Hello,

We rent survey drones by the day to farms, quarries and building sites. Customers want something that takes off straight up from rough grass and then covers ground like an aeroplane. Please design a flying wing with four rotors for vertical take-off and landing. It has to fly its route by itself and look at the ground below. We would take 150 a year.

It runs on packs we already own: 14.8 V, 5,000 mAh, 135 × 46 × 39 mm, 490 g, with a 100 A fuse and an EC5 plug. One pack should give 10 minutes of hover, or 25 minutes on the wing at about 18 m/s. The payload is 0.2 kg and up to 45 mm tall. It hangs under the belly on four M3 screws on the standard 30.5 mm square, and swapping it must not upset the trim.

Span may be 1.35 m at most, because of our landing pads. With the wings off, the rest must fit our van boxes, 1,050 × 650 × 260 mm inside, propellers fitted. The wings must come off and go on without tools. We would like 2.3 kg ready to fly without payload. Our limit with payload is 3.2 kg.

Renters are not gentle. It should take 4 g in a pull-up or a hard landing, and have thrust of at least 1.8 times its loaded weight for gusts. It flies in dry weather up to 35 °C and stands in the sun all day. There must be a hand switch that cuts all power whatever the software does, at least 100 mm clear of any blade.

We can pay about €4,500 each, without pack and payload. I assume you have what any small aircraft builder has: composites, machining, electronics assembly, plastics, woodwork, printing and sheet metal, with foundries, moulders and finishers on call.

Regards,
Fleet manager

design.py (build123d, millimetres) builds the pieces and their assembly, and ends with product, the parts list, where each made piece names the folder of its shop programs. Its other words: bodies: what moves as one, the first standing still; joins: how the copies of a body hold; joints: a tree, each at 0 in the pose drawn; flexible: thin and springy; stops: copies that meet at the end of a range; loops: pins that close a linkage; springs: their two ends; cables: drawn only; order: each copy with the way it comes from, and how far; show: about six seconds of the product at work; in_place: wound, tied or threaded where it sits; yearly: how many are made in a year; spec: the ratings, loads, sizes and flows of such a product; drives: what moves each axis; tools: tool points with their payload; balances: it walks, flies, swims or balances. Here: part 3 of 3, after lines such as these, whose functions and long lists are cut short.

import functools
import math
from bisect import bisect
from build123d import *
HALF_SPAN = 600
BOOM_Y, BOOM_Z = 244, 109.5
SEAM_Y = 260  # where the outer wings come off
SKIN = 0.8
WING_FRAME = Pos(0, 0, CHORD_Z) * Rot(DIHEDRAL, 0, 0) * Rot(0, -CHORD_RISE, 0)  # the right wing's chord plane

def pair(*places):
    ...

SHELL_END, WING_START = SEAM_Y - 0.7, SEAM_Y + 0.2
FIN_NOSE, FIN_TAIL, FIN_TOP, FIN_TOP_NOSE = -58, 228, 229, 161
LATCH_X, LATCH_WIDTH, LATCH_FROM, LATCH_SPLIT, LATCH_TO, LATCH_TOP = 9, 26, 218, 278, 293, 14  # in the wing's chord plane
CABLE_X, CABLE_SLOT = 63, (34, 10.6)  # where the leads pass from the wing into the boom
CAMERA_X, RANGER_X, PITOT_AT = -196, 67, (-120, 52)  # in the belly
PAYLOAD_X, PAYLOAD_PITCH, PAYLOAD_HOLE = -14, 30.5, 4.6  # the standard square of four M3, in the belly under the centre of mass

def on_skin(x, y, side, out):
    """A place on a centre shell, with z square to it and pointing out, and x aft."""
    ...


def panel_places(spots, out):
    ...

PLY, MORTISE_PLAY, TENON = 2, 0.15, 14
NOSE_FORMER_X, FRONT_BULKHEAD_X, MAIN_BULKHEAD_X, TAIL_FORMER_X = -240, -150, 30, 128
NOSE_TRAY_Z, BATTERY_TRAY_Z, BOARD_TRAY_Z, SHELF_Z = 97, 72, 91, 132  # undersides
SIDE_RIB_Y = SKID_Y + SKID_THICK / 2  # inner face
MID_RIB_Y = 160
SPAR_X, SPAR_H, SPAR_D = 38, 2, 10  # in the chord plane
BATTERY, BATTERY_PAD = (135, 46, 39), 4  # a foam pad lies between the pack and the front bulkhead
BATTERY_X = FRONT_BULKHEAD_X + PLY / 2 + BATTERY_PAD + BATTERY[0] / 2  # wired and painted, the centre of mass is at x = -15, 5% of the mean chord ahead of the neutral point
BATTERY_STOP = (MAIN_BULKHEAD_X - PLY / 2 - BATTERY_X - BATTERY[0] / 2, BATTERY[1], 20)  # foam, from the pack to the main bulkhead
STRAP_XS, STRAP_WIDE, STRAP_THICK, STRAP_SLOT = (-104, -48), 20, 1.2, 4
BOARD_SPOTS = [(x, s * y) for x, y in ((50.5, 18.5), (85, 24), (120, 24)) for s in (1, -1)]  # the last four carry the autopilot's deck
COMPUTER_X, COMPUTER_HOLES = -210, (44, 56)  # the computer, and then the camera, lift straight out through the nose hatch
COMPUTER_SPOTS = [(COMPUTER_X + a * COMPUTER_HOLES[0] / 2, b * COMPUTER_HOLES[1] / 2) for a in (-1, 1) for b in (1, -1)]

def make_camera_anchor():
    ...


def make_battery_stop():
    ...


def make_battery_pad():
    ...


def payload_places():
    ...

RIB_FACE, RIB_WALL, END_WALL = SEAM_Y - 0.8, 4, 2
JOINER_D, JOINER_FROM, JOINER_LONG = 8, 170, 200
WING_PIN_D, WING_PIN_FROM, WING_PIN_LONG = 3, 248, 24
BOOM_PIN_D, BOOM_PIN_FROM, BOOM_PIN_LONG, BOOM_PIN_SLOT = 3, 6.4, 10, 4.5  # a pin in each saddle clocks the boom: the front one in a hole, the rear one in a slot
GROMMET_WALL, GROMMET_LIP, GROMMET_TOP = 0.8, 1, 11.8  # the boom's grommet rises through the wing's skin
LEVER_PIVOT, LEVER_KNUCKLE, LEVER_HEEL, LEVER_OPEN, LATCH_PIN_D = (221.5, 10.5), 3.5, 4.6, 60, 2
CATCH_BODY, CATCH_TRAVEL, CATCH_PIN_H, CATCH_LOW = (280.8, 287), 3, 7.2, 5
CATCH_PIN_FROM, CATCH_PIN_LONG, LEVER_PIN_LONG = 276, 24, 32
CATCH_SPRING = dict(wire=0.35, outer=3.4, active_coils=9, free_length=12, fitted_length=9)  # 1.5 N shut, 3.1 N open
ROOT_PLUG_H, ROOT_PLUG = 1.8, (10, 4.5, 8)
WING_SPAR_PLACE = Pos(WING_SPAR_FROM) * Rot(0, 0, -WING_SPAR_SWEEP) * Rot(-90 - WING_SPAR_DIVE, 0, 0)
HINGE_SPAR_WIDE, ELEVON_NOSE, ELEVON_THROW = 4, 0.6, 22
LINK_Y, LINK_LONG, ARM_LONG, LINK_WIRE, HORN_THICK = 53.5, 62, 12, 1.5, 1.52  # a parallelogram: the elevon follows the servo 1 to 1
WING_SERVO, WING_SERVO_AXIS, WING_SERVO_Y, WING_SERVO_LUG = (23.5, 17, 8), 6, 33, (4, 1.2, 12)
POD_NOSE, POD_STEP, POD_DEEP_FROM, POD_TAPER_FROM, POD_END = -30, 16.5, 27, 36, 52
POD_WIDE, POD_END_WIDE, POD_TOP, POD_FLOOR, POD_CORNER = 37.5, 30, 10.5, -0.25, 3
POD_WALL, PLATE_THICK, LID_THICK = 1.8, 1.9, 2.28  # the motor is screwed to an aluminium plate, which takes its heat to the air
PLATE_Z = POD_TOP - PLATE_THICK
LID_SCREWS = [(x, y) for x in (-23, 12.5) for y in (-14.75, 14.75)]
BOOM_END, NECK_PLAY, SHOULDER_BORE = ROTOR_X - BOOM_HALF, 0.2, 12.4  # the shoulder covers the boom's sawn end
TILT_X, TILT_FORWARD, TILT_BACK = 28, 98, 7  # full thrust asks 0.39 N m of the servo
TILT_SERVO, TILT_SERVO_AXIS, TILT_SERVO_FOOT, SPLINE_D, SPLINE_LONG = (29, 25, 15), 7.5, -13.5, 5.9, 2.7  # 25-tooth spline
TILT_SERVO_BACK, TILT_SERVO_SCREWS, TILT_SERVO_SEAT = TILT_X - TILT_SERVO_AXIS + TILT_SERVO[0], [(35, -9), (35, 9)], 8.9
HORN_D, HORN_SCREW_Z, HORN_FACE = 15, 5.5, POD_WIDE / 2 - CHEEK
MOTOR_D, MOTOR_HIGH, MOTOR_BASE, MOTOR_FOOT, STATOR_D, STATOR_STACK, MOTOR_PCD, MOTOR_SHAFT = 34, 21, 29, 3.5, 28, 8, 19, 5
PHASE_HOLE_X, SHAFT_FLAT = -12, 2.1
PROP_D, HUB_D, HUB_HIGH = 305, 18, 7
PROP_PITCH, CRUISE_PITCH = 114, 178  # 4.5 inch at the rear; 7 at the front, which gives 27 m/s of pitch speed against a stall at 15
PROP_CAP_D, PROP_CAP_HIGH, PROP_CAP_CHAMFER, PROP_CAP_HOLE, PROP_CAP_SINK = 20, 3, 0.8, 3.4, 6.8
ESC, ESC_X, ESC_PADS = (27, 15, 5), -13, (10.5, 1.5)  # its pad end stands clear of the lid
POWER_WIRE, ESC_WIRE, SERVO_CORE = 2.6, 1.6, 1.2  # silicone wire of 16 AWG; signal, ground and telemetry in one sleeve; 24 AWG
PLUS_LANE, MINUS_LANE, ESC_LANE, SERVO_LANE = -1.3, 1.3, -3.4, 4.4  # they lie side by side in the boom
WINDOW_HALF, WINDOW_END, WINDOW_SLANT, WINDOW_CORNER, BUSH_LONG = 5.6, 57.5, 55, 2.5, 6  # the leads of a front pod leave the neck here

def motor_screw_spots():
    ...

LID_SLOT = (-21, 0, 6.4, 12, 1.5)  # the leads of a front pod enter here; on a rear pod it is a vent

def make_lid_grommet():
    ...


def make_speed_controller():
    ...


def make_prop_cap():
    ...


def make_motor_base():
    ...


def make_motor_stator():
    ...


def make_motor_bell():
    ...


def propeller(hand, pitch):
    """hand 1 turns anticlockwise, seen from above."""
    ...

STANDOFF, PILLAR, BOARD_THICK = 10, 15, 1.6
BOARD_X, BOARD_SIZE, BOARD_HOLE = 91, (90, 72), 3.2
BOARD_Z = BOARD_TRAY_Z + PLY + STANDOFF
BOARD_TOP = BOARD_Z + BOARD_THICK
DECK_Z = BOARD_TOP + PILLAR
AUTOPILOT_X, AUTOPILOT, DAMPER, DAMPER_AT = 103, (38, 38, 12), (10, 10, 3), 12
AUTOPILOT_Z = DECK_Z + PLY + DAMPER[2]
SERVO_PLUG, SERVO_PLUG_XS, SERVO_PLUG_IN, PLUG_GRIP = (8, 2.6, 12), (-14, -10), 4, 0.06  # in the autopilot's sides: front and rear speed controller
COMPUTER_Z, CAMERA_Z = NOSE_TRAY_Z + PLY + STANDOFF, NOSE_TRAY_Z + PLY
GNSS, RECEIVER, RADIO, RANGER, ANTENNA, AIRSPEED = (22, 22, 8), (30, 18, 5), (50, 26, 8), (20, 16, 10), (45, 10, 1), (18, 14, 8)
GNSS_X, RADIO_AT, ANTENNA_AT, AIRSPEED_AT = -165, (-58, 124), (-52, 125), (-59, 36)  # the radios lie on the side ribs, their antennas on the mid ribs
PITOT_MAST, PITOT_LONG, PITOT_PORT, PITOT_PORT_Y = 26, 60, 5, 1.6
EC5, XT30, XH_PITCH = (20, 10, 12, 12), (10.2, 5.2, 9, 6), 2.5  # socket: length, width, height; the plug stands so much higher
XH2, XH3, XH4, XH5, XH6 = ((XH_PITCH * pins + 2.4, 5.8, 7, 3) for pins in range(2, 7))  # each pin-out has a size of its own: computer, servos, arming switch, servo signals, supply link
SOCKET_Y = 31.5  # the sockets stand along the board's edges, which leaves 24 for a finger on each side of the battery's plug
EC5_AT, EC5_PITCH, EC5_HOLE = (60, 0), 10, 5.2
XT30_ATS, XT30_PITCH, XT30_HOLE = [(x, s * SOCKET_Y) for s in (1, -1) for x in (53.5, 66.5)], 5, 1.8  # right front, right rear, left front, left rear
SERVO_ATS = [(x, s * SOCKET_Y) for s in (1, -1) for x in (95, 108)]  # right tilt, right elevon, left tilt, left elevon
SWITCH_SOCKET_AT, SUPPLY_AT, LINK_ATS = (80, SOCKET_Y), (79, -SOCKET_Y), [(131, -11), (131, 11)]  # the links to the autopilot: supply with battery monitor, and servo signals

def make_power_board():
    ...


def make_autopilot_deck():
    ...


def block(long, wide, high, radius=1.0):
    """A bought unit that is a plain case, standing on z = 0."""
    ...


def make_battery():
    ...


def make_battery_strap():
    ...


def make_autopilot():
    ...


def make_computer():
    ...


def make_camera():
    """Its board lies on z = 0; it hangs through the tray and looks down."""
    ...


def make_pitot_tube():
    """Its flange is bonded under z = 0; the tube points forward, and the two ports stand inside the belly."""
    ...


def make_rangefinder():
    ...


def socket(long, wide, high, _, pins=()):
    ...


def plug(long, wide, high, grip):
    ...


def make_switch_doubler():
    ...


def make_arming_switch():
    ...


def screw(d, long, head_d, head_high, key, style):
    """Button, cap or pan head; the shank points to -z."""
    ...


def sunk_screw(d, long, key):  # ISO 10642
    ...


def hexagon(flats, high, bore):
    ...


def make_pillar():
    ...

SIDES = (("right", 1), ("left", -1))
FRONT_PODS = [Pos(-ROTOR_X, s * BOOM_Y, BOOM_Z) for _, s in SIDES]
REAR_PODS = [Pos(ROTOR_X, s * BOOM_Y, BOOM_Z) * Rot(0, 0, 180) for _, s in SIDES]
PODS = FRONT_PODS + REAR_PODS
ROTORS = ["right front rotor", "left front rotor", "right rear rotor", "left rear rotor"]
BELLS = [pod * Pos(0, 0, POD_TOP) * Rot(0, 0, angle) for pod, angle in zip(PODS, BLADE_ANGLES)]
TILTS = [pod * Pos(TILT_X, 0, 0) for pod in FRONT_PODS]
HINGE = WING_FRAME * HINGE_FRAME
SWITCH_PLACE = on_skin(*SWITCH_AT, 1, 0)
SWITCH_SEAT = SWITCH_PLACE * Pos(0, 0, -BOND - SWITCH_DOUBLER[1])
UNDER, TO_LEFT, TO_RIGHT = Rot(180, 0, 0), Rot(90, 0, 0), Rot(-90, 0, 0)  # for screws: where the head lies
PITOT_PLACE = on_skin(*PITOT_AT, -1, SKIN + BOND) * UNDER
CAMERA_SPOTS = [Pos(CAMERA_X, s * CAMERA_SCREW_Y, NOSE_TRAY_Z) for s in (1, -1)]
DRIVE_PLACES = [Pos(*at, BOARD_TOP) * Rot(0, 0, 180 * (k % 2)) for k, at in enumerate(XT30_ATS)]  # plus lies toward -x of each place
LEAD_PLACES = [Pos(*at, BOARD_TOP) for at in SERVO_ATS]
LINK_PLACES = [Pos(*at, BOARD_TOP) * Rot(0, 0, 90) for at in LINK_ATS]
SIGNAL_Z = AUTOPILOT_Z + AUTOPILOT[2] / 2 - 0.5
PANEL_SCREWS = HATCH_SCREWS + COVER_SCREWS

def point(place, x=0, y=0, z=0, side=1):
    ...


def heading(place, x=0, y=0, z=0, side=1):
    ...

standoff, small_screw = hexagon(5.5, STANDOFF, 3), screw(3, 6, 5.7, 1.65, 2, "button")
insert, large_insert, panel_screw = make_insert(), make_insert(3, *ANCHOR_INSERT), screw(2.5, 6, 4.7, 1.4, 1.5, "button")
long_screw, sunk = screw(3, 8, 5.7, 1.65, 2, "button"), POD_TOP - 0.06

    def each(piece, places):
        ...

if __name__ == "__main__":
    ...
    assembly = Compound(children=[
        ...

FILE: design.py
        *each(make_lid_grommet(), [p * Pos(0, 0, POD_FLOOR - LID_THICK) for p in FRONT_PODS]),  # Lid grommet
        *each(sunk_screw(2, 14, 1.3), [p * Pos(*spot, sunk) for p in PODS for spot in LID_SCREWS]),  # Lid screw
        *each(make_speed_controller(), [p * Pos(ESC_X, 0, POD_FLOOR) for p in PODS]),  # Speed controller
        *each(make_motor_base(), [p * Pos(0, 0, POD_TOP) for p in PODS]),  # Motor base
        *each(make_motor_stator(), [p * Pos(0, 0, POD_TOP) for p in PODS]),  # Motor stator
        *each(make_motor_bell(), BELLS),  # Motor bell
        *each(screw(3, 5, 5.7, 1.65, 2, "button"), [p * Pos(*spot, PLATE_Z) * UNDER for p in PODS for spot in motor_screw_spots()]),  # Motor screw
        BELLS[0] * Pos(0, 0, MOTOR_HIGH) * propeller(1, CRUISE_PITCH),  # Cruise propeller CCW-1
        BELLS[1] * Pos(0, 0, MOTOR_HIGH) * propeller(-1, CRUISE_PITCH),  # Cruise propeller CW-1
        BELLS[2] * Pos(0, 0, MOTOR_HIGH) * propeller(-1, PROP_PITCH),  # Propeller CW-1
        BELLS[3] * Pos(0, 0, MOTOR_HIGH) * propeller(1, PROP_PITCH),  # Propeller CCW-1
        *each(make_prop_cap(), [p * Pos(0, 0, MOTOR_HIGH + HUB_HIGH) for p in BELLS]),  # Propeller cap
        *each(sunk_screw(3, 10, 2), [p * Pos(0, 0, MOTOR_HIGH + HUB_HIGH + PROP_CAP_HIGH - 0.04) for p in BELLS]),  # Propeller screw

        Pos(BATTERY_X, 0, BATTERY_TRAY_Z + PLY) * make_battery(),  # Battery-1
        *each(make_battery_strap(), [Pos(x, 0, BATTERY_TRAY_Z + PLY) for x in STRAP_XS]),  # Battery strap
        Pos(BATTERY_X + (BATTERY[0] + BATTERY_STOP[0]) / 2, 0, BATTERY_TRAY_Z + PLY) * make_battery_stop(),  # Battery stop-1
        Pos(FRONT_BULKHEAD_X + PLY / 2, 0, BATTERY_TRAY_Z + PLY + BATTERY_STOP[2] / 2) * Plane.YZ.location * make_battery_pad(),  # Battery pad-1
        Pos(BOARD_X, 0, BOARD_Z) * make_power_board(),  # Power board-1
        *each(standoff, [Pos(*s, BOARD_TRAY_Z + PLY) for s in BOARD_SPOTS] + [Pos(*s, NOSE_TRAY_Z + PLY) for s in COMPUTER_SPOTS]),  # Standoff
        *each(small_screw, [Pos(*s, BOARD_TRAY_Z) * UNDER for s in BOARD_SPOTS] + [Pos(*s, NOSE_TRAY_Z) * UNDER for s in COMPUTER_SPOTS]),  # Tray screw
        *each(small_screw, [Pos(*s, BOARD_TOP) for s in BOARD_SPOTS[:2]] + [Pos(*s, DECK_Z + PLY) for s in BOARD_SPOTS[2:]] + [Pos(*s, COMPUTER_Z + BOARD_THICK) for s in COMPUTER_SPOTS]),  # Board screw
        *each(make_pillar(), [Pos(*s, BOARD_TOP) for s in BOARD_SPOTS[2:]]),  # Pillar
        Pos(0, 0, DECK_Z) * make_autopilot_deck(),  # Autopilot deck-1
        *each(block(*DAMPER), [Pos(AUTOPILOT_X + a * DAMPER_AT, b * DAMPER_AT, DECK_Z + PLY) for a in (1, -1) for b in (1, -1)]),  # Damper pad
        Pos(AUTOPILOT_X, 0, AUTOPILOT_Z) * make_autopilot(),  # Autopilot-1
        *each(block(*SERVO_PLUG, 0.3), pair(*(Pos(AUTOPILOT_X + x, AUTOPILOT[1] / 2 - SERVO_PLUG_IN, SIGNAL_Z) * TO_RIGHT * Rot(0, 0, 90) for x in SERVO_PLUG_XS))),  # Servo plug
        Pos(*EC5_AT, BOARD_TOP) * socket(*EC5, [(s * EC5_PITCH / 2, 0, EC5_HOLE) for s in (1, -1)]),  # Battery socket-1
        Pos(*EC5_AT, BOARD_TOP) * plug(*EC5),  # Battery plug-1
        *each(socket(*XT30, [(s * XT30_PITCH / 2, 0, XT30_HOLE) for s in (1, -1)]), DRIVE_PLACES),  # Drive socket
        *each(plug(*XT30), DRIVE_PLACES),  # Drive plug
        Pos(*SUPPLY_AT, BOARD_TOP) * socket(*XH2),  # Supply socket-1
        Pos(*SUPPLY_AT, BOARD_TOP) * plug(*XH2),  # Supply plug-1
        *each(socket(*XH3), LEAD_PLACES),  # Lead socket
        *each(plug(*XH3), LEAD_PLACES),  # Lead plug
        Pos(*SWITCH_SOCKET_AT, BOARD_TOP) * socket(*XH4),  # Arming socket-1
        Pos(*SWITCH_SOCKET_AT, BOARD_TOP) * plug(*XH4),  # Arming plug-1
        LINK_PLACES[0] * socket(*XH6),  # Link socket-1
        LINK_PLACES[0] * plug(*XH6),  # Link plug-1
        LINK_PLACES[1] * socket(*XH5),  # Signal socket-1
        LINK_PLACES[1] * plug(*XH5),  # Signal plug-1
        Pos(COMPUTER_X, 0, COMPUTER_Z) * make_computer(),  # Computer-1
        Pos(CAMERA_X, 0, CAMERA_Z) * make_camera(),  # Camera-1
        *each(make_camera_anchor(), [p * UNDER for p in CAMERA_SPOTS]),  # Camera anchor
        *each(large_insert, CAMERA_SPOTS),  # Camera insert
        *each(long_screw, [p * Pos(0, 0, PLY + BOARD_THICK) for p in CAMERA_SPOTS]),  # Camera screw
        Pos(RANGER_X, 0, BOARD_TRAY_Z) * make_rangefinder(),  # Rangefinder-1
        Pos(GNSS_X, 0, SHELF_Z + PLY) * block(*GNSS, 2),  # Satellite receiver-1
        Pos(RADIO_AT[0], SIDE_RIB_Y, RADIO_AT[1]) * TO_LEFT * block(*RECEIVER),  # Control receiver-1
        Pos(RADIO_AT[0], -SIDE_RIB_Y, RADIO_AT[1]) * TO_RIGHT * block(*RADIO),  # Data radio-1
        *each(block(*ANTENNA), pair(Pos(ANTENNA_AT[0], MID_RIB_Y, ANTENNA_AT[1]) * TO_LEFT)),  # Antenna
        PITOT_PLACE * make_pitot_tube(),  # Pitot tube-1
        Pos(*AIRSPEED_AT, BATTERY_TRAY_Z + PLY) * block(*AIRSPEED),  # Airspeed sensor-1
        SWITCH_SEAT * make_switch_doubler(),  # Switch doubler-1
        SWITCH_SEAT * make_arming_switch(),  # Arming switch-1
        SWITCH_PLACE * Pos(0, 0, SKIN + 0.06) * hexagon(10, 1.8, 7),  # Switch nut-1
    ])


# ---------------------------------------------------------------- leads
BATTERY_WIRE, PHASE_WIRE, SIGNAL_WIRE, COAX, HOSE = 5, 1.8, 1.3, 1.1, 3  # silicone wire of 10 AWG; the motor's own sleeved ends of 16 AWG; 24 AWG
RED, BLACK, GREY = "red rubber", "black rubber", "grey rubber"
PLUGGED = BOARD_TOP + XH3[2] + XH3[3]
ESC_LEAD_XS, SERVO_LEAD_XS = (48.5, 71.5), (58.6, 61.2)  # through the wing, beside the motors' leads


def bends(d, body, corners):
    """Points and directions along a run whose corners are rounded to 3.3 diameters."""
    spots = [Vector(*c) for c in corners]
    ways = [(b - a).normalized() for a, b in zip(spots, spots[1:])]
    through = [(spots[0], ways[0])]
    for spot, before, after in zip(spots[1:-1], ways, ways[1:]):
        back = max(3.3 * d * math.tan(math.radians(before.get_angle(after)) / 2), 1.5)
        through += [(spot - before * back, before), (spot + after * back, after)]
    through.append((spots[-1], ways[-1]))
    through = [p for p, after in zip(through, through[1:]) if (p[0] - after[0]).length > 0.8] + through[-1:]
    return [[body, [round(v, 2) for v in p], [round(v, 3) for v in way]] for p, way in through]


def lead(d, finish, *runs):
    return {"d": d, "finish": finish, "through": [p for body, corners in runs for p in bends(d, body, corners)]}


def servo_lead(body, corners):
    """Three cores in a bundle: plus, minus and signal."""
    return [lead(SERVO_CORE, finish, (body, [[v + SERVO_CORE * ((n == k) - 1 / 3) for n, v in enumerate(c)] for c in corners])) for k, finish in enumerate((RED, BLACK, GREY))]


def to_boom(x, s, off):
    """From the side rib through the wing, and down through the boom's grommet; in the boom, the outer lanes start above and below the middle two."""
    y, z = s * BOOM_Y + math.copysign(min(abs(off), 2), off), BOOM_Z + {abs(ESC_LANE): 2.5, SERVO_LANE: -3}.get(abs(off), 0)
    return [(x, s * (SIDE_RIB_Y - 6), 119.5), (x, s * (MID_RIB_Y + 6), 122.3), (x, y, 127.8), (x, y, z)]


def to_front_pod(d, finish, k, start, off):
    """Bush and lid grommet grip it; between neck and lid it hangs in a loop 81 long, which bends no tighter than R8.9 at any tilt; it stands out under the pod"""
    pod, turn, low = FRONT_PODS[k], BOOM_END - 4.5, POD_TOP + 1
    fixed = [*start, *to_boom(start[-1][0], SIDES[k][1], off), point(pod, turn, off, 0), point(pod, turn - low / math.tan(math.radians(WINDOW_SLANT)), off, -low)]
    tilting = [point(pod, LID_SLOT[0], off, POD_FLOOR + z) for z in (-LID_THICK - GROMMET_WALL, ESC_PADS[1])]
    return lead(d, finish, ("frame", fixed), (f"{SIDES[k][0]} tilt", tilting))

def to_rear_pod(d, finish, k, start, off):
    in_pod = [point(REAR_PODS[k], x, off, z) for x, z in ((BOOM_END + 20, 0), (BOOM_END - 6, 0), (POD_TAPER_FROM, 2.8), (ESC_X + ESC[0] / 2, 2.8))]
    return lead(d, finish, ("frame", [*start, *to_boom(start[-1][0], SIDES[k][1], -off), *in_pod]))


def side_leads(k):
    """A pod's leads run unbroken to their plugs in the bay; with bush and grommet off, a cord draws them out and in again. An elevon servo is soldered to its lead in its bay."""
    (name, s), leads = SIDES[k], []
    for n, run in enumerate((to_front_pod, to_rear_pod)):
        for pole, finish, off in ((-1, RED, PLUS_LANE), (1, BLACK, MINUS_LANE)):
            x, y, z = point(DRIVE_PLACES[2 * k + n], pole * XT30_PITCH / 2, 0, XT30[2] + XT30[3])
            leads.append(run(POWER_WIRE, finish, k, [(x, y, z), (x, y, z + 11)], off))
        x, y = AUTOPILOT_X + SERVO_PLUG_XS[n], s * (52 + 3 * n)
        leads.append(run(ESC_WIRE, GREY, k, [(x, s * (AUTOPILOT[1] / 2 - SERVO_PLUG_IN + SERVO_PLUG[2]), SIGNAL_Z), (x, y, SIGNAL_Z), (ESC_LEAD_XS[n], y, SIGNAL_Z)], ESC_LANE))
    tilt, elevon = ([(x, y, PLUGGED), (x, y, 119.5), (x, s * out, 119.5), (lane, s * out, 119.5)] for (x, y), lane, out in zip(SERVO_ATS[2 * k:], SERVO_LEAD_XS, (43, 46.5)))
    leads += [*servo_lead("frame", [*tilt, *to_boom(SERVO_LEAD_XS[0], s, SERVO_LANE), *(point(FRONT_PODS[k], x, SERVO_LANE, 0) for x in (BOOM_END + 20, TILT_SERVO_BACK))]),
              *servo_lead("frame", [*elevon, *to_boom(SERVO_LEAD_XS[1], s, 0)[:2], *(point(WING_FRAME, SERVO_LEAD_XS[1], y, ROOT_PLUG_H, s) for y in (230, RIB_FACE - ROOT_PLUG[2]))]),
              *servo_lead(f"{name} wing", [*(point(WING_FRAME, CABLE_X, WING_START + ROOT_PLUG[2] + y, ROOT_PLUG_H, s) for y in (0, 8)),
                                           *(point(HINGE, WING_SERVO_AXIS - LINK_LONG - WING_SERVO[0] + 4, WING_SERVO_Y - y, 0, s) for y in (12, 0))])]
    return leads


def phase_leads():
    coils = POD_TOP + MOTOR_HIGH / 2 + 0.5 - STATOR_STACK / 2 - 2.3
    return [lead(PHASE_WIRE, BLACK, (body, [point(pod, PHASE_HOLE_X, y, z) for z in (POD_FLOOR + ESC[2], coils)]))
            for pod, body in zip(PODS, ("right tilt", "left tilt", "frame", "frame")) for y in (-2.2, 0, 2.2)]


def supply_leads():
    leads = []
    for pole, finish, top in ((-1, BLACK, 146), (1, RED, 149)):
        x, pin = BATTERY_X + BATTERY[0] / 2 - 7, EC5_AT[0] + pole * EC5_PITCH / 2
        leads.append(lead(BATTERY_WIRE, finish, ("frame", [(x, 8 * pole, BATTERY_TRAY_Z + PLY + BATTERY[2]), (x, 8 * pole, top), (pin, 0, top), (pin, 0, BOARD_TOP + EC5[2] + EC5[3])])))
        x, y, end = SUPPLY_AT[0] + pole * XH_PITCH / 2, -50 - pole, COMPUTER_X - 2 * pole
        leads.append(lead(SIGNAL_WIRE, finish, ("frame", [(x, -SOCKET_Y, PLUGGED), (x, -SOCKET_Y, 120), (x, -40, 120), (x, -40, 108 - pole), (60, y, 108 - pole), (-150, y, 110), (end, y, 113), (end, -31, 113)])))
    for (x, y), pin, finish in ((LINK_ATS[0], -2, RED), (LINK_ATS[0], 0, GREY), (LINK_ATS[0], 2, BLACK), (LINK_ATS[1], 0, GREY)):
        y += pin * XH_PITCH
        leads.append(lead(SIGNAL_WIRE, finish, ("frame", [(x, y, PLUGGED), (x, y, SIGNAL_Z), (AUTOPILOT_X + AUTOPILOT[0] / 2, y, SIGNAL_Z)])))
    for pin, finish in ((-1, RED), (0, GREY), (1, BLACK)):
        x, blade = SWITCH_SOCKET_AT[0] + (pin - 0.5) * XH_PITCH, point(SWITCH_SEAT, -0.8, -pin * XH_PITCH, -15.5)
        leads.append(lead(SIGNAL_WIRE, finish, ("frame", [(x, SOCKET_Y, PLUGGED), (x, SOCKET_Y, 124), (x, blade[1], 124), blade])))
    return leads


def bay_leads():
    def from_autopilot(x, y, z):
        """Down past the board's edge, and forward to the main bulkhead's window."""
        s = math.copysign(1, y)
        return [(x, s * AUTOPILOT[1] / 2, SIGNAL_Z), (x, s * 39, SIGNAL_Z), (x, s * 39, z), (x - 16, y, z), (MAIN_BULKHEAD_X - 6, y, z)]

    radios, sensor_z = ((1, RECEIVER), (-1, RADIO)), BATTERY_TRAY_Z + PLY + AIRSPEED[2] / 2
    (x, z), (sx, sy) = RADIO_AT, AIRSPEED_AT
    to_receiver, to_radio = ([*from_autopilot(113, s * 58, 102), *((at, s * (SIDE_RIB_Y - unit[2] / 2), z) for at in (-18, x + unit[0] / 2))] for s, unit in radios)
    signals = [[*from_autopilot(100, 46, 106), (-150, 46, 110), (COMPUTER_X, 46, 113.5), (COMPUTER_X, 22, 113.5)],
               [*from_autopilot(103, 49, 104), (GNSS_X, 49, 116), (GNSS_X, 49, 138), (GNSS_X, GNSS[1] / 2, 138)],
               [*from_autopilot(116, 44, 100), (-30, sy, sensor_z), (sx + AIRSPEED[0] / 2, sy, sensor_z)],
               to_radio,
               [*from_autopilot(100, -39, 98)[:3], (RANGER_X, -39, 98), (RANGER_X, -39, 86), (RANGER_X, -RANGER[1] / 2, 86)],
               [*((x - RADIO[0] / 2 - on, RADIO[2] / 2 - SIDE_RIB_Y, z + 6) for on in (0, 8)), (-140, -56, 118), (COMPUTER_X + 8, -44, 113), (COMPUTER_X + 8, -31, 113)]]
    coaxes = [[*((at, s * (SIDE_RIB_Y - unit[2] / 2), z) for at in (x - unit[0] / 2, -104)), (-104, s * 100, z), *((ANTENNA_AT[0], s * y, ANTENNA_AT[1]) for y in (140, MID_RIB_Y - ANTENNA[2]))]
              for s, unit in radios]
    hoses = [[*(point(PITOT_PLACE, 0, s * PITOT_PORT_Y, up) for up in (PITOT_PORT, 17)), (sx - 22, sy + 2.5 * s, sensor_z), (sx - AIRSPEED[0] / 2, sy + 2.5 * s, sensor_z)] for s in (1, -1)]
    ribbon = [(at, 0, up) for at, up in ((CAMERA_X, CAMERA_Z + BOARD_THICK), (CAMERA_X, 104), (-228, 104), (-228, COMPUTER_Z))]
    kinds = ((SIGNAL_WIRE, GREY, signals), (COAX, BLACK, coaxes), (HOSE, "white rubber", hoses), (0.4, "white plastic", [ribbon]))
    return [*(lead(d, finish, ("frame", run)) for d, finish, runs in kinds for run in runs), *servo_lead("frame", to_receiver)]


# ---------------------------------------------------------------- the product
UP, DOWN, FORE, AFT, RIGHT, LEFT = [0, 0, 1], [0, 0, -1], [-1, 0, 0], [1, 0, 0], [0, 1, 0], [0, -1, 0]
PAINTED, PRINTED = ("ASA", "black paint"), ("ASA", "black plastic")
MOTOR, TILT_UNIT, WING_UNIT = "brushless outrunner motor 2808, 800 KV, 14.8 V, 25 A", "digital servo 29 x 15 x 25, steel gears, 7.4 V, 1.5 N m", "wing servo 8 mm, metal gears, 7.4 V, 0.3 N m"


def copies(name, first, last=None):
    return [f"{name}-{k}" for k in range(first, (last or first) + 1)]


def share(name, k, count=1):
    """The copies that belong to side or pod k."""
    return copies(name, k * count + 1, (k + 1) * count)


def put(names, way, travel=40, **more):
    return {"put": [names] if isinstance(names, str) else names, "from": way, "travel": travel, **more}


def first(name):
    return {"put": [name] if isinstance(name, str) else name}


def made(material, finish, *names, **more):
    return {name: {"folder": name.lower().replace(" ", "_"), "material": material, "finish": finish, **more} for name in names}


def unit(what, material, finish, grams, *threads):
    return {"bought": what, "material": material, "finish": finish, "grams": grams} | ({"threads": list(threads)} if threads else {})


def thread(d, start, end, male=False, pitch=None):
    return {"male": male, "d": d, "pitch": pitch or {2: 0.4, 2.5: 0.45, 3: 0.5}[d], "from": list(start), "to": list(end)}


def propeller_of(k):
    return ["Cruise propeller CCW-1", "Cruise propeller CW-1", "Propeller CW-1", "Propeller CCW-1"][k]


def pod_of(k):
    return f"Tilt cradle-{k + 1}" if k < 2 else f"Rear pod-{k - 1}"


def neck_of(k):
    return f"Tilt housing-{k + 1}" if k < 2 else pod_of(k)


def wing_pieces(k):
    side = SIDES[k][0].title()
    own = ["Inner wing rib", "Middle wing rib", "Outer wing rib", "Wing spar", "Wing joiner", "Wing pin", "Catch pin", "Catch spring", "Root plug", "Elevon servo", "Servo cover"]
    return [*(f"{side} {name}-1" for name in ("upper skin", "lower skin", "wing root", "wing strip", "hinge spar", "servo frame")), *(f"{name}-{k + 1}" for name in own),
            *share("Wing hinge leaf", k, 3), *share("Servo cover screw", k, 2)]


def side_bodies(k):
    side, n = SIDES[k][0], k + 1
    tilting = ["Tilt cradle", "Front motor plate", "Phase bush", "Tilt servo output", "Tilt horn", "Spline screw", "Bearing outer ring", "Pod lid", "Lid grommet", "Speed controller", "Motor base", "Motor stator"]
    return {f"{side} tilt": [*(f"{name}-{n}" for name in tilting), *share("Horn screw", k, 2), *share("Lid screw", k, 4), *share("Motor screw", k, 4)],
            f"{side} wing": wing_pieces(k),
            f"{side} elevon": [f"{side.title()} elevon-1", f"Elevon horn-{n}", *share("Elevon hinge leaf", k, 3)],
            f"{side} servo arm": [f"Elevon servo arm-{n}"],
            f"{side} pushrod": [f"Pushrod-{n}", *share("Rod keeper", k, 2)],
            f"{side} lever": [f"Latch lever-{n}"],
            f"{side} catch": [f"Latch catch-{n}"]}


def side_joints(k):
    (side, s), n = SIDES[k], k + 1
    outward, hinge = heading(WING_FRAME, y=1, side=s), [s * v for v in heading(HINGE, y=1, side=s)]

    def joint(name, kind, on, at, axis, span, **more):
        return {"name": f"{side} {name}", "type": kind, "on": on, "moves": f"{side} {name}", "at": at, "axis": axis, "range": span, **more}

    throw = [-ELEVON_THROW, ELEVON_THROW]
    return [joint("tilt", "hinge", "frame", point(TILTS[k]), LEFT, [-TILT_BACK, TILT_FORWARD]),
            joint("lever", "hinge", "frame", point(WING_FRAME, LATCH_X, *LEVER_PIVOT, s), [s * v for v in heading(WING_FRAME, x=1, side=s)], [0, LEVER_OPEN],
                  after={f"{side} catch": CATCH_TRAVEL}, holds_by=[f"Latch catch-{n}", f"Latch lever-{n}"]),
            joint("wing", "slide", "frame", point(WING_FRAME, SPAR_X, SEAM_Y, SPAR_H, s), outward, [0, SEAM_Y - JOINER_FROM + 5], comes_out=True,
                  after={f"{side} catch": CATCH_TRAVEL, f"{side} lever": LEVER_OPEN}, holds_by=[f"Latch lever-{n}", f"{side.title()} wing root-1"]),
            joint("catch", "slide", f"{side} wing", point(WING_FRAME, LATCH_X, CATCH_BODY[0], CATCH_PIN_H, s), outward, [0, CATCH_TRAVEL]),
            joint("servo arm", "hinge", f"{side} wing", point(HINGE, -LINK_LONG, LINK_Y, 0, s), hinge, throw),
            joint("pushrod", "hinge", f"{side} servo arm", point(HINGE, -LINK_LONG, LINK_Y, -ARM_LONG, s), hinge, throw),
            joint("elevon", "hinge", f"{side} wing", point(HINGE, 0, LINK_Y, 0, s), hinge, throw)]


def side_joins(k):
    side, n = SIDES[k][0].title(), k + 1
    rib, root, spar, skins = f"{side} boom rib-1", f"{side} wing root-1", f"{side} hinge spar-1", [f"{side} upper skin-1", f"{side} lower skin-1"]
    wing_ribs = [f"{name} wing rib-{n}" for name in ("Inner", "Middle", "Outer")]
    glued = [*((f"Side rib-{n}", b) for b in ("Front bulkhead-1", "Main bulkhead-1")), (f"Main spar-{n}", "Spar joiner-1"), ("Dihedral brace-1", f"Main spar-{n}"),
             *((f"{t} spar-{n}", r) for t in ("Main", "Rear") for r in (f"Side rib-{n}", f"Mid rib-{n}", rib)),
             *((r, shell) for r in (f"Side rib-{n}", f"Mid rib-{n}", rib, f"{side} centre strip-1") for shell in ("Upper shell-1", "Lower shell-1")), (f"Root socket-{n}", rib),
             *((anchor, f"Side rib-{n}") for anchor in share("Skid anchor", k, 2)), *((pin, rib) for pin in share("Boom pin", k, 2)), (f"Antenna-{n}", f"Mid rib-{n}"),
             skins, *((r, skin) for r in (*wing_ribs, root, spar, f"{side} wing strip-1") for skin in skins), *((f"Wing spar-{n}", r) for r in wing_ribs), (f"{side} servo frame-1", skins[0]),
             (f"Wing joiner-{n}", root), (f"Wing joiner-{n}", wing_ribs[0]), (f"Wing pin-{n}", root), (f"Root plug-{n}", root),
             (f"Lever pin-{n}", rib), (f"Catch pin-{n}", root), (f"Bearing outer ring-{n}", f"Tilt cradle-{n}"),
             *((leaf, spar) for leaf in share("Wing hinge leaf", k, 3)), *((c, f"{side} elevon-1") for c in (*share("Elevon hinge leaf", k, 3), f"Elevon horn-{n}"))]
    set_in = [*((c, rib) for c in share("Insert", k + 2, 4)), *zip(share("Skid insert", k, 2), share("Skid anchor", k, 2)),
              *((c, f"Rear pod-{n}") for c in share("Plate insert", k, 2)), (f"Camera insert-{n}", f"Camera anchor-{n}")]
    return [*([*p, "glue"] for p in glued), *([*p, "press"] for p in set_in), *([c, f"Pushrod-{n}", "crimp"] for c in share("Rod keeper", k, 2))]


def plate_of(k):
    return f"Front motor plate-{k + 1}" if k < 2 else f"Rear motor plate-{k - 1}"


def pod_joins(k):
    n = k + 1
    return [[f"Speed controller-{n}", f"Pod lid-{n}", "glue"], [f"Collar top-{n}", neck_of(k), "clamp"], [neck_of(k), f"Boom-{k % 2 + 1}", "clamp"],
            [f"Lead bush-{n}", f"Boom-{k % 2 + 1}", "press"], [f"Phase bush-{n}", plate_of(k), "press"]]


def pod_steps(k):
    """A motor pod, built on the bench and clamped on its boom."""
    n, front = k + 1, k < 2
    motor = [first(plate_of(k)), put(f"Phase bush-{n}", DOWN), put([f"{name}-{n}" for name in ("Motor base", "Motor stator", "Motor bell")], UP),
             put(share("Motor screw", k, 4), DOWN)]
    lid = [first(f"Pod lid-{n}"), *[put(f"Lid grommet-{n}", DOWN)] * front, put(f"Speed controller-{n}", UP)]
    steps = [first(pod_of(k)), *[put(share("Plate insert", k - 2, 2), UP)] * (not front), {"group": f"lid {n}", "steps": lid}, put(f"@lid {n}", DOWN),
             {"group": f"motor {n}", "steps": motor}, put(f"@motor {n}", UP), put(share("Lid screw", k, 4), UP)]
    if front:
        drive = [first(neck_of(k)), put([f"Tilt servo-{n}", f"Tilt servo output-{n}"], FORE), put(share("Servo screw", k, 2), UP), put(f"Tilt horn-{n}", RIGHT)]
        steps += [{"group": f"tilt drive {n}", "steps": drive}, put(f"@tilt drive {n}", AFT), put([f"Spline screw-{n}", *share("Horn screw", k, 2)], RIGHT),
                  put(f"Pivot spacer-{n}", LEFT), put([f"Bearing inner ring-{n}", f"Bearing outer ring-{n}"], LEFT), put(f"Pivot screw-{n}", LEFT)]
    else:
        steps.append(put(share("Plate screw", k - 2, 2), UP))
    way = FORE if front else AFT
    return [put(f"Lead bush-{n}", way), {"group": f"pod {n}", "steps": steps}, put(f"@pod {n}", way), put(f"Collar bottom-{n}", DOWN), put(f"Key screw-{n}", DOWN),
            put(f"Collar top-{n}", UP), put(share("Collar screw", k, 2), UP)]


def boom_steps(k):
    """The pods' leads are threaded through the boom on the bench, and through the wing while it lies open."""
    n = k + 1
    return [{"group": f"boom {n}", "steps": [first(f"Boom-{n}"), *pod_steps(k), *pod_steps(k + 2), put(f"Boom grommet-{n}", UP)]}, put(f"@boom {n}", DOWN, 70),
            put(share("Boom cap", k, 2), DOWN), put(share("Boom washer", k, 4), DOWN), put(share("Boom screw", k, 4), DOWN)]


def spar_steps(k):
    (side, s), n = SIDES[k], k + 1
    outward = heading(WING_FRAME, y=1, side=s)
    rib = [first(f"{side.title()} boom rib-1"), put([*share("Insert", k + 2, 4), *share("Boom pin", k, 2)], DOWN), put(f"Root socket-{n}", outward)]
    anchors = [step for c in (2 * k + 1, 2 * k + 2) for step in (
        {"group": f"anchor {c}", "steps": [first(f"Skid anchor-{c}"), put(f"Skid insert-{c}", [0, -s, 0])]}, put(f"@anchor {c}", [0, s, 0]))]
    return [put(f"Side rib-{n}", [0, s, 0]), *anchors, put(f"Main spar-{n}", outward, 100), put(f"Rear spar-{n}", outward, 30), put(f"Mid rib-{n}", outward, 110),
            put(f"Antenna-{n}", [0, -s, 0], 20), {"group": f"{side} boom rib", "steps": rib}, put(f"@{side} boom rib", outward, 55)]


def wing_steps(k):
    (side, s), n = SIDES[k], k + 1
    title, up, down, outward, inward = side.title(), *(heading(WING_FRAME, y=y, z=z, side=s) for y, z in ((0, 1), (0, -1), (1, 0), (-1, 0)))
    aft, along, back = heading(HINGE, x=1, side=s), heading(HINGE, y=1, side=s), heading(HINGE, y=-1, side=s)
    root = [first(f"{title} wing root-1"), put(f"Latch catch-{n}", up), put(f"Catch spring-{n}", up), put(f"Catch pin-{n}", outward), put([f"Root plug-{n}", f"Wing pin-{n}"], inward)]
    elevon = [first(f"{title} elevon-1"), put(f"Elevon horn-{n}", down), *(put(list(leaves), [-v for v in aft]) for leaves in zip(share("Elevon hinge leaf", k, 3), share("Wing hinge leaf", k, 3)))]
    steps = [first(f"{title} lower skin-1"), put(f"{title} wing strip-1", up), put([f"{name} wing rib-{n}" for name in ("Inner", "Middle", "Outer")], up),
             put(f"Wing spar-{n}", heading(WING_FRAME * WING_SPAR_PLACE, z=-1, side=s), 320), {"group": f"{side} root", "steps": root}, put(f"@{side} root", up),
             put(f"Wing joiner-{n}", inward, 120), put(f"{title} hinge spar-1", up),
             {"group": f"{side} upper skin", "steps": [first(f"{title} upper skin-1"), put(f"{title} servo frame-1", down)]}, put(f"@{side} upper skin", up),
             {"group": f"{side} elevon", "steps": elevon}, put(f"@{side} elevon", aft), put([f"Elevon servo-{n}", f"Elevon servo arm-{n}"], down), put(f"Servo cover-{n}", down),
             put(share("Servo cover screw", k, 2), down), put(f"Pushrod-{n}", along, 20), put(share("Rod keeper", k, 2), back, 10)]
    return [{"group": f"{side} wing", "steps": steps}, put(f"@{side} wing", outward, 100),
            put(f"Latch lever-{n}", up, aside={f"Latch catch-{n}": [CATCH_TRAVEL * v for v in outward]}), put(f"Lever pin-{n}", heading(WING_FRAME, x=-1, side=s), 110)]


def panel_steps(name, spots, start, way):
    return [put(f"{name}-{start + k}", heading(place, z=way), 12) for k, place in enumerate(panel_places(spots, 0))]


SERVO_TOP = TILT_SERVO_FOOT + TILT_SERVO[1]
SOCKETS = (("Drive", 4), ("Supply", 1), ("Lead", 4), ("Arming", 1), ("Signal", 1), ("Link", 1))
product = {
    "name": "Tilt-rotor VTOL flying wing",
    "yearly": 150,
    "balances": True,
    "pieces": {
        **made(*PAINTED, "Upper shell", "Lower shell", "Right upper skin", "Right lower skin", "Left upper skin", "Left lower skin",
               "Nose hatch", "Top cover", "Fin", "Right elevon", "Left elevon"),
        **made(*PRINTED, "Nose frame", "Tail frame", "Spar joiner", "Right boom rib", "Left boom rib", "Right wing root", "Left wing root", "Right hinge spar", "Left hinge spar",
               "Right servo frame", "Left servo frame", "Servo cover", "Boom cap", "Fin keel", "Skid anchor", "Switch doubler", "Camera anchor", "Payload mount",
               "Right centre strip", "Left centre strip", "Right wing strip", "Left wing strip"),
        **made("ASA", "#24262b plastic", "Tilt housing", "Tilt cradle", "Rear pod", "Latch lever"),
        **made("ASA", "#d0141e plastic", "Latch catch"),
        **made("plywood", "birch", "Nose former", "Front bulkhead", "Main bulkhead", "Tail former", "Nose tray", "Battery tray", "Board tray", "Antenna shelf", "Autopilot deck",
               "Side rib", "Mid rib", "Inner wing rib", "Middle wing rib", "Outer wing rib"),
        **made("phenolic laminate", "black plastic", "Skid"),
        **made("aluminium 6061-T6", "black anodised", "Boom", "Collar top", "Collar bottom"),
        **made("aluminium 6061-T6", "dark grey anodised", "Propeller cap"),
        **made("aluminium 5052-H32", "black anodised", "Pod lid", "Front motor plate", "Rear motor plate", "Elevon horn"),
        **made("aluminium 6061-T6", "aluminium", "Dihedral brace"),
        **made("foam", "grey foam", "Battery stop", "Battery pad"),
        **made("stainless steel 304", "stainless steel", "Pushrod", "Catch spring"),
        **made("FR4", "green", "Power board"),
        "Main spar": unit("carbon tube 10 x 8.1, telescoping", "carbon fibre", "black plastic", 11),
        "Rear spar": unit("carbon tube 5 x 3.1, telescoping", "carbon fibre", "black plastic", 3.5),
        "Wing spar": unit("carbon tube 5 x 3, pultruded", "carbon fibre", "black plastic", 4),
        "Wing joiner": unit("carbon tube 8 x 6", "carbon fibre", "black plastic", 7),
        "Motor base": unit(MOTOR, "aluminium 7075", "black anodised", 9, *(thread(3, (*spot, 0), (*spot, MOTOR_FOOT)) for spot in motor_screw_spots())),
        "Motor stator": unit(MOTOR, "copper on silicon steel", "copper", 27),
        "Motor bell": unit(MOTOR, "aluminium and steel", "black anodised", 24, thread(3, (0, 0, MOTOR_HIGH + HUB_HIGH - 1), (0, 0, MOTOR_HIGH - 2))),
        "Propeller CCW": unit("propeller 12 x 4.5, anticlockwise", "carbon fibre", "dark grey plastic", 14),
        "Propeller CW": unit("propeller 12 x 4.5, clockwise", "carbon fibre", "dark grey plastic", 14),
        "Cruise propeller CCW": unit("propeller 12 x 7, anticlockwise", "carbon fibre", "dark grey plastic", 15),
        "Cruise propeller CW": unit("propeller 12 x 7, clockwise", "carbon fibre", "dark grey plastic", 15),
        "Speed controller": unit("brushless speed controller 35 A, 14.8 V, with current limit and telemetry", "FR4", "black plastic", 7),
        "Tilt servo": unit(TILT_UNIT, "aluminium", "black anodised", 28, thread(3, (0, TILT_SERVO_FOOT, 0), (0, TILT_SERVO_FOOT + 4, 0)),
                           *(thread(2, (x - TILT_X, y, TILT_SERVO[2] / 2), (x - TILT_X, y, TILT_SERVO[2] / 2 - 4)) for x, y in TILT_SERVO_SCREWS)),
        "Tilt servo output": unit(TILT_UNIT, "steel", "steel", 1.5, thread(2.5, (0, SERVO_TOP + SPLINE_LONG, 0), (0, SERVO_TOP - 3, 0))),
        "Tilt horn": unit("servo horn, 25-tooth spline", "aluminium", "black anodised", 1.2, *(thread(2, (0, HORN_FACE, s * HORN_SCREW_Z), (0, SERVO_TOP + 0.4, s * HORN_SCREW_Z)) for s in (1, -1))),
        "Pivot spacer": unit("spacer sleeve 3 x 4.2 x 2", "stainless steel", "stainless steel", 0.1),
        "Bearing inner ring": {"bought": "BEARING 683"},
        "Bearing outer ring": {"bought": "BEARING 683"},
        "Elevon servo": unit(WING_UNIT, "aluminium", "black anodised", 8),
        "Elevon servo arm": unit(WING_UNIT, "pom", "black plastic", 0.6),
        "Wing hinge leaf": unit("pinned nylon hinge 11 x 14", "nylon", "black plastic", 0.1),
        "Elevon hinge leaf": unit("pinned nylon hinge 11 x 14", "nylon", "black plastic", 0.1),
        "Boom grommet": unit("split rubber grommet with collar, for a 34 x 10.6 slot, 1 mm wall", "rubber", "black rubber", 0.7) | {"flexible": True},
        "Lid grommet": unit("split rubber strain-relief grommet for a 12 x 6.4 opening, 2.3 mm panel", "rubber", "black rubber", 0.4) | {"flexible": True},
        "Lead bush": unit("split rubber strain-relief bush 14 x 6", "rubber", "black rubber", 0.9),
        "Phase bush": unit("flanged rubber bush for an 8 x 4 slot, 2 mm panel", "rubber", "black rubber", 0.07),
        "Rod keeper": unit("crimp sleeve 1.5", "brass", "brass", 0.09),
        "Battery": unit("lithium polymer battery pack 14.8 V 5000 mAh 30C, with protection board, 100 A fuse and thermistor", "lithium polymer", "blue plastic", 490),
        "Battery strap": unit("hook-and-loop strap 20 x 200", "fabric", "black fabric", 3),
        "Autopilot": unit("flight controller 5 V 2.5 W, with gyroscopes, accelerometers and barometer", "FR4", "dark grey plastic", 28),
        "Damper pad": unit("self-adhesive damping pad 10 x 10 x 3", "foam", "grey foam", 0.1),
        "Computer": unit("vision computer module 5 V 10 W, on its carrier, with heat sink and fan", "FR4 and aluminium", "black anodised", 72),
        "Camera": unit("camera module 3.3 V 0.5 W, M12 lens", "FR4", "black plastic", 18),
        "Rangefinder": unit("laser rangefinder 5 V 0.35 W, 8 m", "FR4", "black plastic", 5),
        "Satellite receiver": unit("GNSS receiver with compass 5 V 0.25 W", "FR4", "white plastic", 10),
        "Control receiver": unit("radio control receiver 5 V 0.3 W", "FR4", "black plastic", 4),
        "Data radio": unit("telemetry and video radio 5 V 2 W", "FR4", "grey plastic", 18),
        "Antenna": unit("self-adhesive dipole antenna, with coaxial lead and U.FL plug", "FR4", "black plastic", 1),
        "Pitot tube": unit("pitot-static tube, L form, 4 x 60, with flange", "aluminium", "black anodised", 3),
        "Airspeed sensor": unit("differential pressure sensor 5 V 0.02 W, 7 kPa", "FR4", "black plastic", 3),
        "Arming switch": unit("sealed latching push switch M7, change-over, 1 A", "brass", "black plastic", 3, thread(7, (0, 0, 0), (0, 0, 5), True, 0.75)),
        "Switch nut": unit("panel nut M7 x 0.75", "brass", "nickel", 0.7, thread(7, (0, 0, 0), (0, 0, 1.8), False, 0.75)),
        "Battery socket": unit("EC5 socket, 120 A", "nylon", "blue plastic", 6),
        "Battery plug": unit("EC5 plug, 120 A", "nylon", "blue plastic", 6),
        "Drive socket": unit("XT30 socket, 30 A", "nylon", "yellow plastic", 1),
        "Drive plug": unit("XT30 plug, 30 A", "nylon", "yellow plastic", 1),
        **{f"{name} {half}": unit(f"JST XH {half}, {pins} pins, 3 A", "nylon", "white plastic", round(0.15 * pins, 2))
           for name, pins in (("Supply", 2), ("Lead", 3), ("Arming", 4), ("Signal", 5), ("Link", 6)) for half in ("socket", "plug")},
        "Servo plug": unit("servo plug, 3 pins", "nylon", "black plastic", 0.4),
        "Root socket": unit("servo lead socket, 3 pins", "nylon", "black plastic", 0.5),
        "Root plug": unit("servo lead plug, 3 pins", "nylon", "black plastic", 0.5),
        "Standoff": unit("hexagon standoff M3 x 10, female-female, aluminium", "aluminium", "black anodised", 0.55, thread(3, (0, 0, 0), (0, 0, STANDOFF))),
        "Pillar": unit("male-female hexagon standoff M3 x 15 + 6, aluminium", "aluminium", "black anodised", 1.1, thread(3, (0, 0, 0), (0, 0, -6), True), thread(3, (0, 0, PILLAR), (0, 0, PILLAR - 6))),
        **{name: {"bought": size, "finish": "blackened steel"} for size, names in {
            "ISO7380 M2.5x6": ("Panel screw",), "ISO7380 M2.5x5": ("Spline screw", "Key screw"), "ISO7380 M3x5": ("Motor screw",), "ISO7380 M3x6": ("Tray screw", "Board screw"),
            "ISO7380 M3x8": ("Pivot screw", "Camera screw"), "ISO7089 M2.5": ("Boom washer",), "ISO10642 M2x14": ("Lid screw",), "ISO10642 M2x6": ("Plate screw",),
            "ISO7380 M3x10": ("Skid screw",), "ISO4762 M2.5x12": ("Boom screw",), "ISO4762 M2.5x10": ("Collar screw",), "ISO10642 M3x10, with nylon locking patch": ("Propeller screw",),
            "ISO7045 M2x4": ("Servo screw",), "ISO7045 M2x6": ("Horn screw",), "TAPPING 2.2x6.5": ("Servo cover screw",)}.items() for name in names},
        "Insert": {"bought": "INSERT M2.5x4"},
        **{name: {"bought": "INSERT M3x5"} for name in ("Skid insert", "Camera insert", "Payload insert")},
        "Plate insert": {"bought": "INSERT M2x4"},
        "Boom pin": {"bought": f"ISO2338 {BOOM_PIN_D}x{BOOM_PIN_LONG}"},
        "Lever pin": {"bought": f"ISO2338 {LATCH_PIN_D}x{LEVER_PIN_LONG}"},
        "Catch pin": {"bought": f"ISO2338 {LATCH_PIN_D}x{CATCH_PIN_LONG}"},
        "Wing pin": {"bought": f"ISO2338 {WING_PIN_D}x{WING_PIN_LONG}"},
    },
    "bodies": {"frame": ["Lower shell-1"], **side_bodies(0), **side_bodies(1),
               **{name: [f"Motor bell-{k + 1}", propeller_of(k), f"Propeller cap-{k + 1}", f"Propeller screw-{k + 1}"] for k, name in enumerate(ROTORS)}},
    # Screws in metal and in inserts come with a dry nylon locking patch; those of the panels are plain. All bonds are epoxy: no anaerobic locker or retainer comes near the ASA.
    "joins": [
        *([a, b, "glue"] for a, b in (
            ("Upper shell-1", "Lower shell-1"), ("Nose frame-1", "Upper shell-1"), ("Tail frame-1", "Upper shell-1"), ("Fin-1", "Top cover-1"),
            ("Fin keel-1", "Top cover-1"), ("Fin keel-1", "Fin-1"), ("Switch doubler-1", "Upper shell-1"), ("Pitot tube-1", "Lower shell-1"),
            ("Payload mount-1", "Lower shell-1"), ("Payload mount-1", "Battery tray-1"), ("Battery stop-1", "Battery tray-1"), ("Battery pad-1", "Front bulkhead-1"),
            *((c, "Nose tray-1") for c in copies("Camera anchor", 1, 2)),
            *((f"{name}-1", "Lower shell-1") for name in ("Nose former", "Front bulkhead", "Main bulkhead", "Tail former")),
            ("Nose tray-1", "Nose former-1"), ("Nose tray-1", "Front bulkhead-1"), ("Antenna shelf-1", "Front bulkhead-1"), ("Battery tray-1", "Front bulkhead-1"),
            ("Battery tray-1", "Main bulkhead-1"), ("Board tray-1", "Main bulkhead-1"), ("Board tray-1", "Tail former-1"), ("Spar joiner-1", "Main bulkhead-1"),
            ("Rangefinder-1", "Board tray-1"), ("Satellite receiver-1", "Antenna shelf-1"), ("Control receiver-1", "Side rib-1"), ("Data radio-1", "Side rib-2"),
            ("Airspeed sensor-1", "Battery tray-1"),  # on foam tape
            *((pad, other) for pad in copies("Damper pad", 1, 4) for other in ("Autopilot deck-1", "Autopilot-1")))),
        *([c, "Nose frame-1" if k < 6 else "Tail frame-1", "press"] for k, c in enumerate(copies("Insert", 1, 8))),  # knurled, set hot
        *([c, "Payload mount-1", "press"] for c in copies("Payload insert", 1, 4)),
        *([f"{name} socket-{k}", other or f"{name} plug-{k}", how] for name, count in (("Battery", 1), *SOCKETS) for k in range(1, count + 1)
          for other, how in (("Power board-1", "solder"), (None, "press"))),  # plugs hold by their sprung contacts and come out by hand
        *([c, "Autopilot-1", "press"] for c in copies("Servo plug", 1, 4)),
        *([strap, other, "tie"] for strap in copies("Battery strap", 1, 2) for other in ("Battery-1", "Battery tray-1")),  # closed by hook and loop
        *side_joins(0), *side_joins(1), *(join for k in range(4) for join in pod_joins(k)),
    ],
    "joints": [*side_joints(0), *side_joints(1),
               *({"name": name, "type": "hinge", "on": on, "moves": name, "at": point(BELLS[k]), "axis": UP}
                 for k, (name, on) in enumerate(zip(ROTORS, ("right tilt", "left tilt", "frame", "frame"))))],
    "loops": [{"between": [f"{side} pushrod", f"{side} elevon"], "at": point(HINGE, 0, LINK_Y, -ARM_LONG, s), "axis": heading(HINGE, y=1, side=s)} for side, s in SIDES],
    "stops": [stop for k, (side, _) in enumerate(SIDES) for stop in (
        {"joint": f"{side} tilt", "at": -TILT_BACK, "between": [f"Tilt cradle-{k + 1}", f"Tilt housing-{k + 1}"]},
        {"joint": f"{side} lever", "at": LEVER_OPEN, "between": [f"Latch lever-{k + 1}", f"{side.title()} boom rib-1"]},
        *({"joint": f"{side} catch", "at": at, "between": [f"Latch catch-{k + 1}", f"{side.title()} wing root-1"]} for at in (0, CATCH_TRAVEL)))],
    "springs": [{"copy": f"Catch spring-{k + 1}", "from": [f"{side} catch", point(WING_FRAME, LATCH_X, CATCH_BODY[1], CATCH_PIN_H, s)],
                 "to": [f"{side} wing", point(WING_FRAME, LATCH_X, CATCH_BODY[1] + CATCH_SPRING["fitted_length"], CATCH_PIN_H, s)]} for k, (side, s) in enumerate(SIDES)],
    # The autopilot keeps the front rotors within 6 degrees of upright on the ground, where the blades would else reach it,
    # and the elevons within 6 degrees up while the rear rotors turn, which leaves 10 to their blades; trim takes 2 to 4 of these. In cruise the controllers brake the rear rotors.
    "drives": [
        *({"joint": name, "by": [f"Motor stator-{k + 1}", f"Motor bell-{k + 1}"], "rated": 0.15, "peak": 0.29, "speed": 54000} for k, name in enumerate(ROTORS)),
        *({"joint": f"{side} tilt", "by": [f"Tilt servo-{k + 1}", f"Tilt servo output-{k + 1}"], "rated": 0.5, "peak": 1.5, "speed": 400} for k, (side, _) in enumerate(SIDES)),
        *({"joint": f"{side} servo arm", "by": [f"Elevon servo-{k + 1}", f"Elevon servo arm-{k + 1}"], "rated": 0.1, "peak": 0.3, "speed": 500} for k, (side, _) in enumerate(SIDES)),
    ],
    "tools": [{"on": "Payload mount-1", "at": point(on_skin(PAYLOAD_X, 0, -1, SKIN)), "payload_kg": 0.2}],
    # Rails: battery 14.8 V (13.2 to 16.8), 100 A fuse in the pack, 24 A in hover and 105 A at most, through 10 AWG and the 120 A plug to the power board.
    #   The arming switch works the board's master transistors: off, it cuts drives and all else, whatever the autopilot does. The battery is changed and the cover screwed down dead;
    #     on, the motors still stand until they are armed by radio from a distance, and they stop at the radio's command.
    #   Shunts and a monitor chip on the board give the autopilot the battery's volts and amperes, through the link that also feeds it.
    #   14.8 V, four branches, each with a 30 A fuse, an XT30 and 16 AWG to its speed controller, and three phases to its motor: 14 N of thrust take 24 A in front and 17 A at the rear.
    #     Each controller holds its motor to 25 A, and has a lead of signal, ground and telemetry to the autopilot.
    #   5 V, 3 A, fused: autopilot, which feeds satellite receiver, control receiver, data radio, airspeed sensor and rangefinder through their leads.
    #   7.4 V, 5 A: a fuse of its own for each servo, 3 A for a tilt and 1.5 A for an elevon, and three-core leads of 24 AWG, the elevons' through the root plugs; the second link brings their signals.
    #   5 V, 3 A, fused: computer and its fan; it feeds the camera through its ribbon, talks to the autopilot on a serial lead, and sends video to the data radio on another.
    #   Each radio has a coaxial lead to its antenna, and two hoses join the pitot tube to the airspeed sensor.
    #   The leads of sensors, radios and computer have several cores in one sleeve, and small latching plugs that are left undrawn
    "cables": [*side_leads(0), *side_leads(1), *phase_leads(), *supply_leads(), *bay_leads()],
    "order": [
        first("Lower shell-1"), put("Pitot tube-1", heading(PITOT_PLACE, z=-1)), put(["Right centre strip-1", "Left centre strip-1"], UP),
        {"group": "inner frame", "steps": [
            first("Battery tray-1"), put("Front bulkhead-1", FORE), put("Main bulkhead-1", AFT), put("Spar joiner-1", AFT), put("Dihedral brace-1", AFT),
            put(["Battery pad-1", "Battery stop-1", "Airspeed sensor-1"], UP, 90),
            {"group": "payload mount", "steps": [first("Payload mount-1"), *(put(f"Payload insert-{k + 1}", heading(place, z=1), 12) for k, place in enumerate(payload_places()))]},
            put("@payload mount", DOWN),
            {"group": "nose tray", "steps": [
                first("Nose tray-1"), *(step for n in (1, 2) for step in (
                    {"group": f"camera anchor {n}", "steps": [first(f"Camera anchor-{n}"), put(f"Camera insert-{n}", UP)]}, put(f"@camera anchor {n}", DOWN))),
                put(copies("Standoff", 7, 10), UP), put(copies("Tray screw", 7, 10), DOWN)]},
            put("@nose tray", FORE), put(["Nose former-1", "Antenna shelf-1"], FORE), put("Satellite receiver-1", UP),
            {"group": "avionics", "steps": [
                first("Board tray-1"), put("Rangefinder-1", DOWN), put(copies("Standoff", 1, 6), UP), put(copies("Tray screw", 1, 6), DOWN),
                {"group": "power board", "steps": [first("Power board-1"), put(["Battery socket-1", *(c for name, count in SOCKETS for c in copies(f"{name} socket", 1, count))], UP)]},
                put("@power board", UP), put([*copies("Pillar", 1, 4), *copies("Board screw", 1, 2)], UP),
                put("Autopilot deck-1", UP), put([*copies("Board screw", 3, 6), *copies("Damper pad", 1, 4)], UP), put("Autopilot-1", UP)]},
            put("@avionics", AFT), put("Tail former-1", AFT), *spar_steps(0), *spar_steps(1), put(["Control receiver-1", "Data radio-1"], UP, 60)]},
        put("@inner frame", UP, 100), put(copies("Skid", 1, 2), DOWN, 60),
        *({"put": share("Skid screw", k, 2), "path": [[0, -14 * s, 0], [0, 0, 70]]} for k, (_, s) in enumerate(SIDES)),
        *wing_steps(0), *wing_steps(1),  # they align the boom ribs, and their own pins and plugs, while the glue sets
        *boom_steps(0), *boom_steps(1),
        {"group": "upper shell", "steps": [
            first("Upper shell-1"), *(put(name, heading(SWITCH_PLACE, z=-1), 120) for name in ("Switch doubler-1", "Arming switch-1")), put("Switch nut-1", heading(SWITCH_PLACE, z=1)),
            {"group": "nose frame", "steps": [first("Nose frame-1"), *panel_steps("Insert", PANEL_SCREWS[:3], 1, 1)]}, put("@nose frame", DOWN, 70),
            {"group": "tail frame", "steps": [first("Tail frame-1"), *panel_steps("Insert", PANEL_SCREWS[3:], 7, 1)]}, put("@tail frame", DOWN, 70)]},
        put("@upper shell", UP, 70),
        put([c for name, count in SOCKETS for c in copies(f"{name} plug", 1, count)], UP, 60),
        *({"put": share("Servo plug", k, 2), "path": [[0, 11 * s, 0], [0, 0, 40]]} for k, (_, s) in enumerate(SIDES)),
        put("Camera-1", UP, 90), put(copies("Camera screw", 1, 2), UP, 70), put("Computer-1", UP, 60), put(copies("Board screw", 7, 10), UP, 60),
        put("Battery-1", UP, 100), {"put": copies("Battery strap", 1, 2), "in_place": "tied"},  # the straps were laid open through the tray's slots on the bench, and are closed here
        put("Battery plug-1", UP, 60),
        put("Nose hatch-1", UP), {"group": "top cover", "steps": [first("Top cover-1"), put("Fin-1", UP), put("Fin keel-1", DOWN)]}, put("@top cover", UP), *panel_steps("Panel screw", PANEL_SCREWS, 1, 1),
        put([propeller_of(k) for k in range(4)], UP), put(copies("Propeller cap", 1, 4), UP), put(copies("Propeller screw", 1, 4), UP),
    ],
    "show": [
        {"move": {**dict(zip(ROTORS, (turns * 360, -turns * 360, -rear * 360, rear * 360))), "right tilt": right, "left tilt": left, "right servo arm": a, "left servo arm": b}, "seconds": seconds, "steady": True}
        for turns, rear, right, left, a, b, seconds in ((3, 3, 0, 0, 0, 0, 1), (5, 5, 6, -6, 0, 0, 0.6), (10, 8, 90, 90, 0, 0, 1.6), (12, 8, 90, 90, -20, -20, 0.6),
                                                        (14, 8, 90, 90, 20, -20, 0.6), (16, 8, 90, 90, -20, 20, 0.6), (21, 11, 0, 0, 0, 0, 1.5))],
    "spec": {"size": [None, 2 * HALF_SPAN, FIN_TOP], "grams": 2300, "volts": 14.8, "watts": 350, "run_hours": 0.17,
             "loads": [{"on": rotor, "newtons": 14, "way": UP} for rotor in ("Motor base-1", "Motor base-3")]},  # full thrust
}
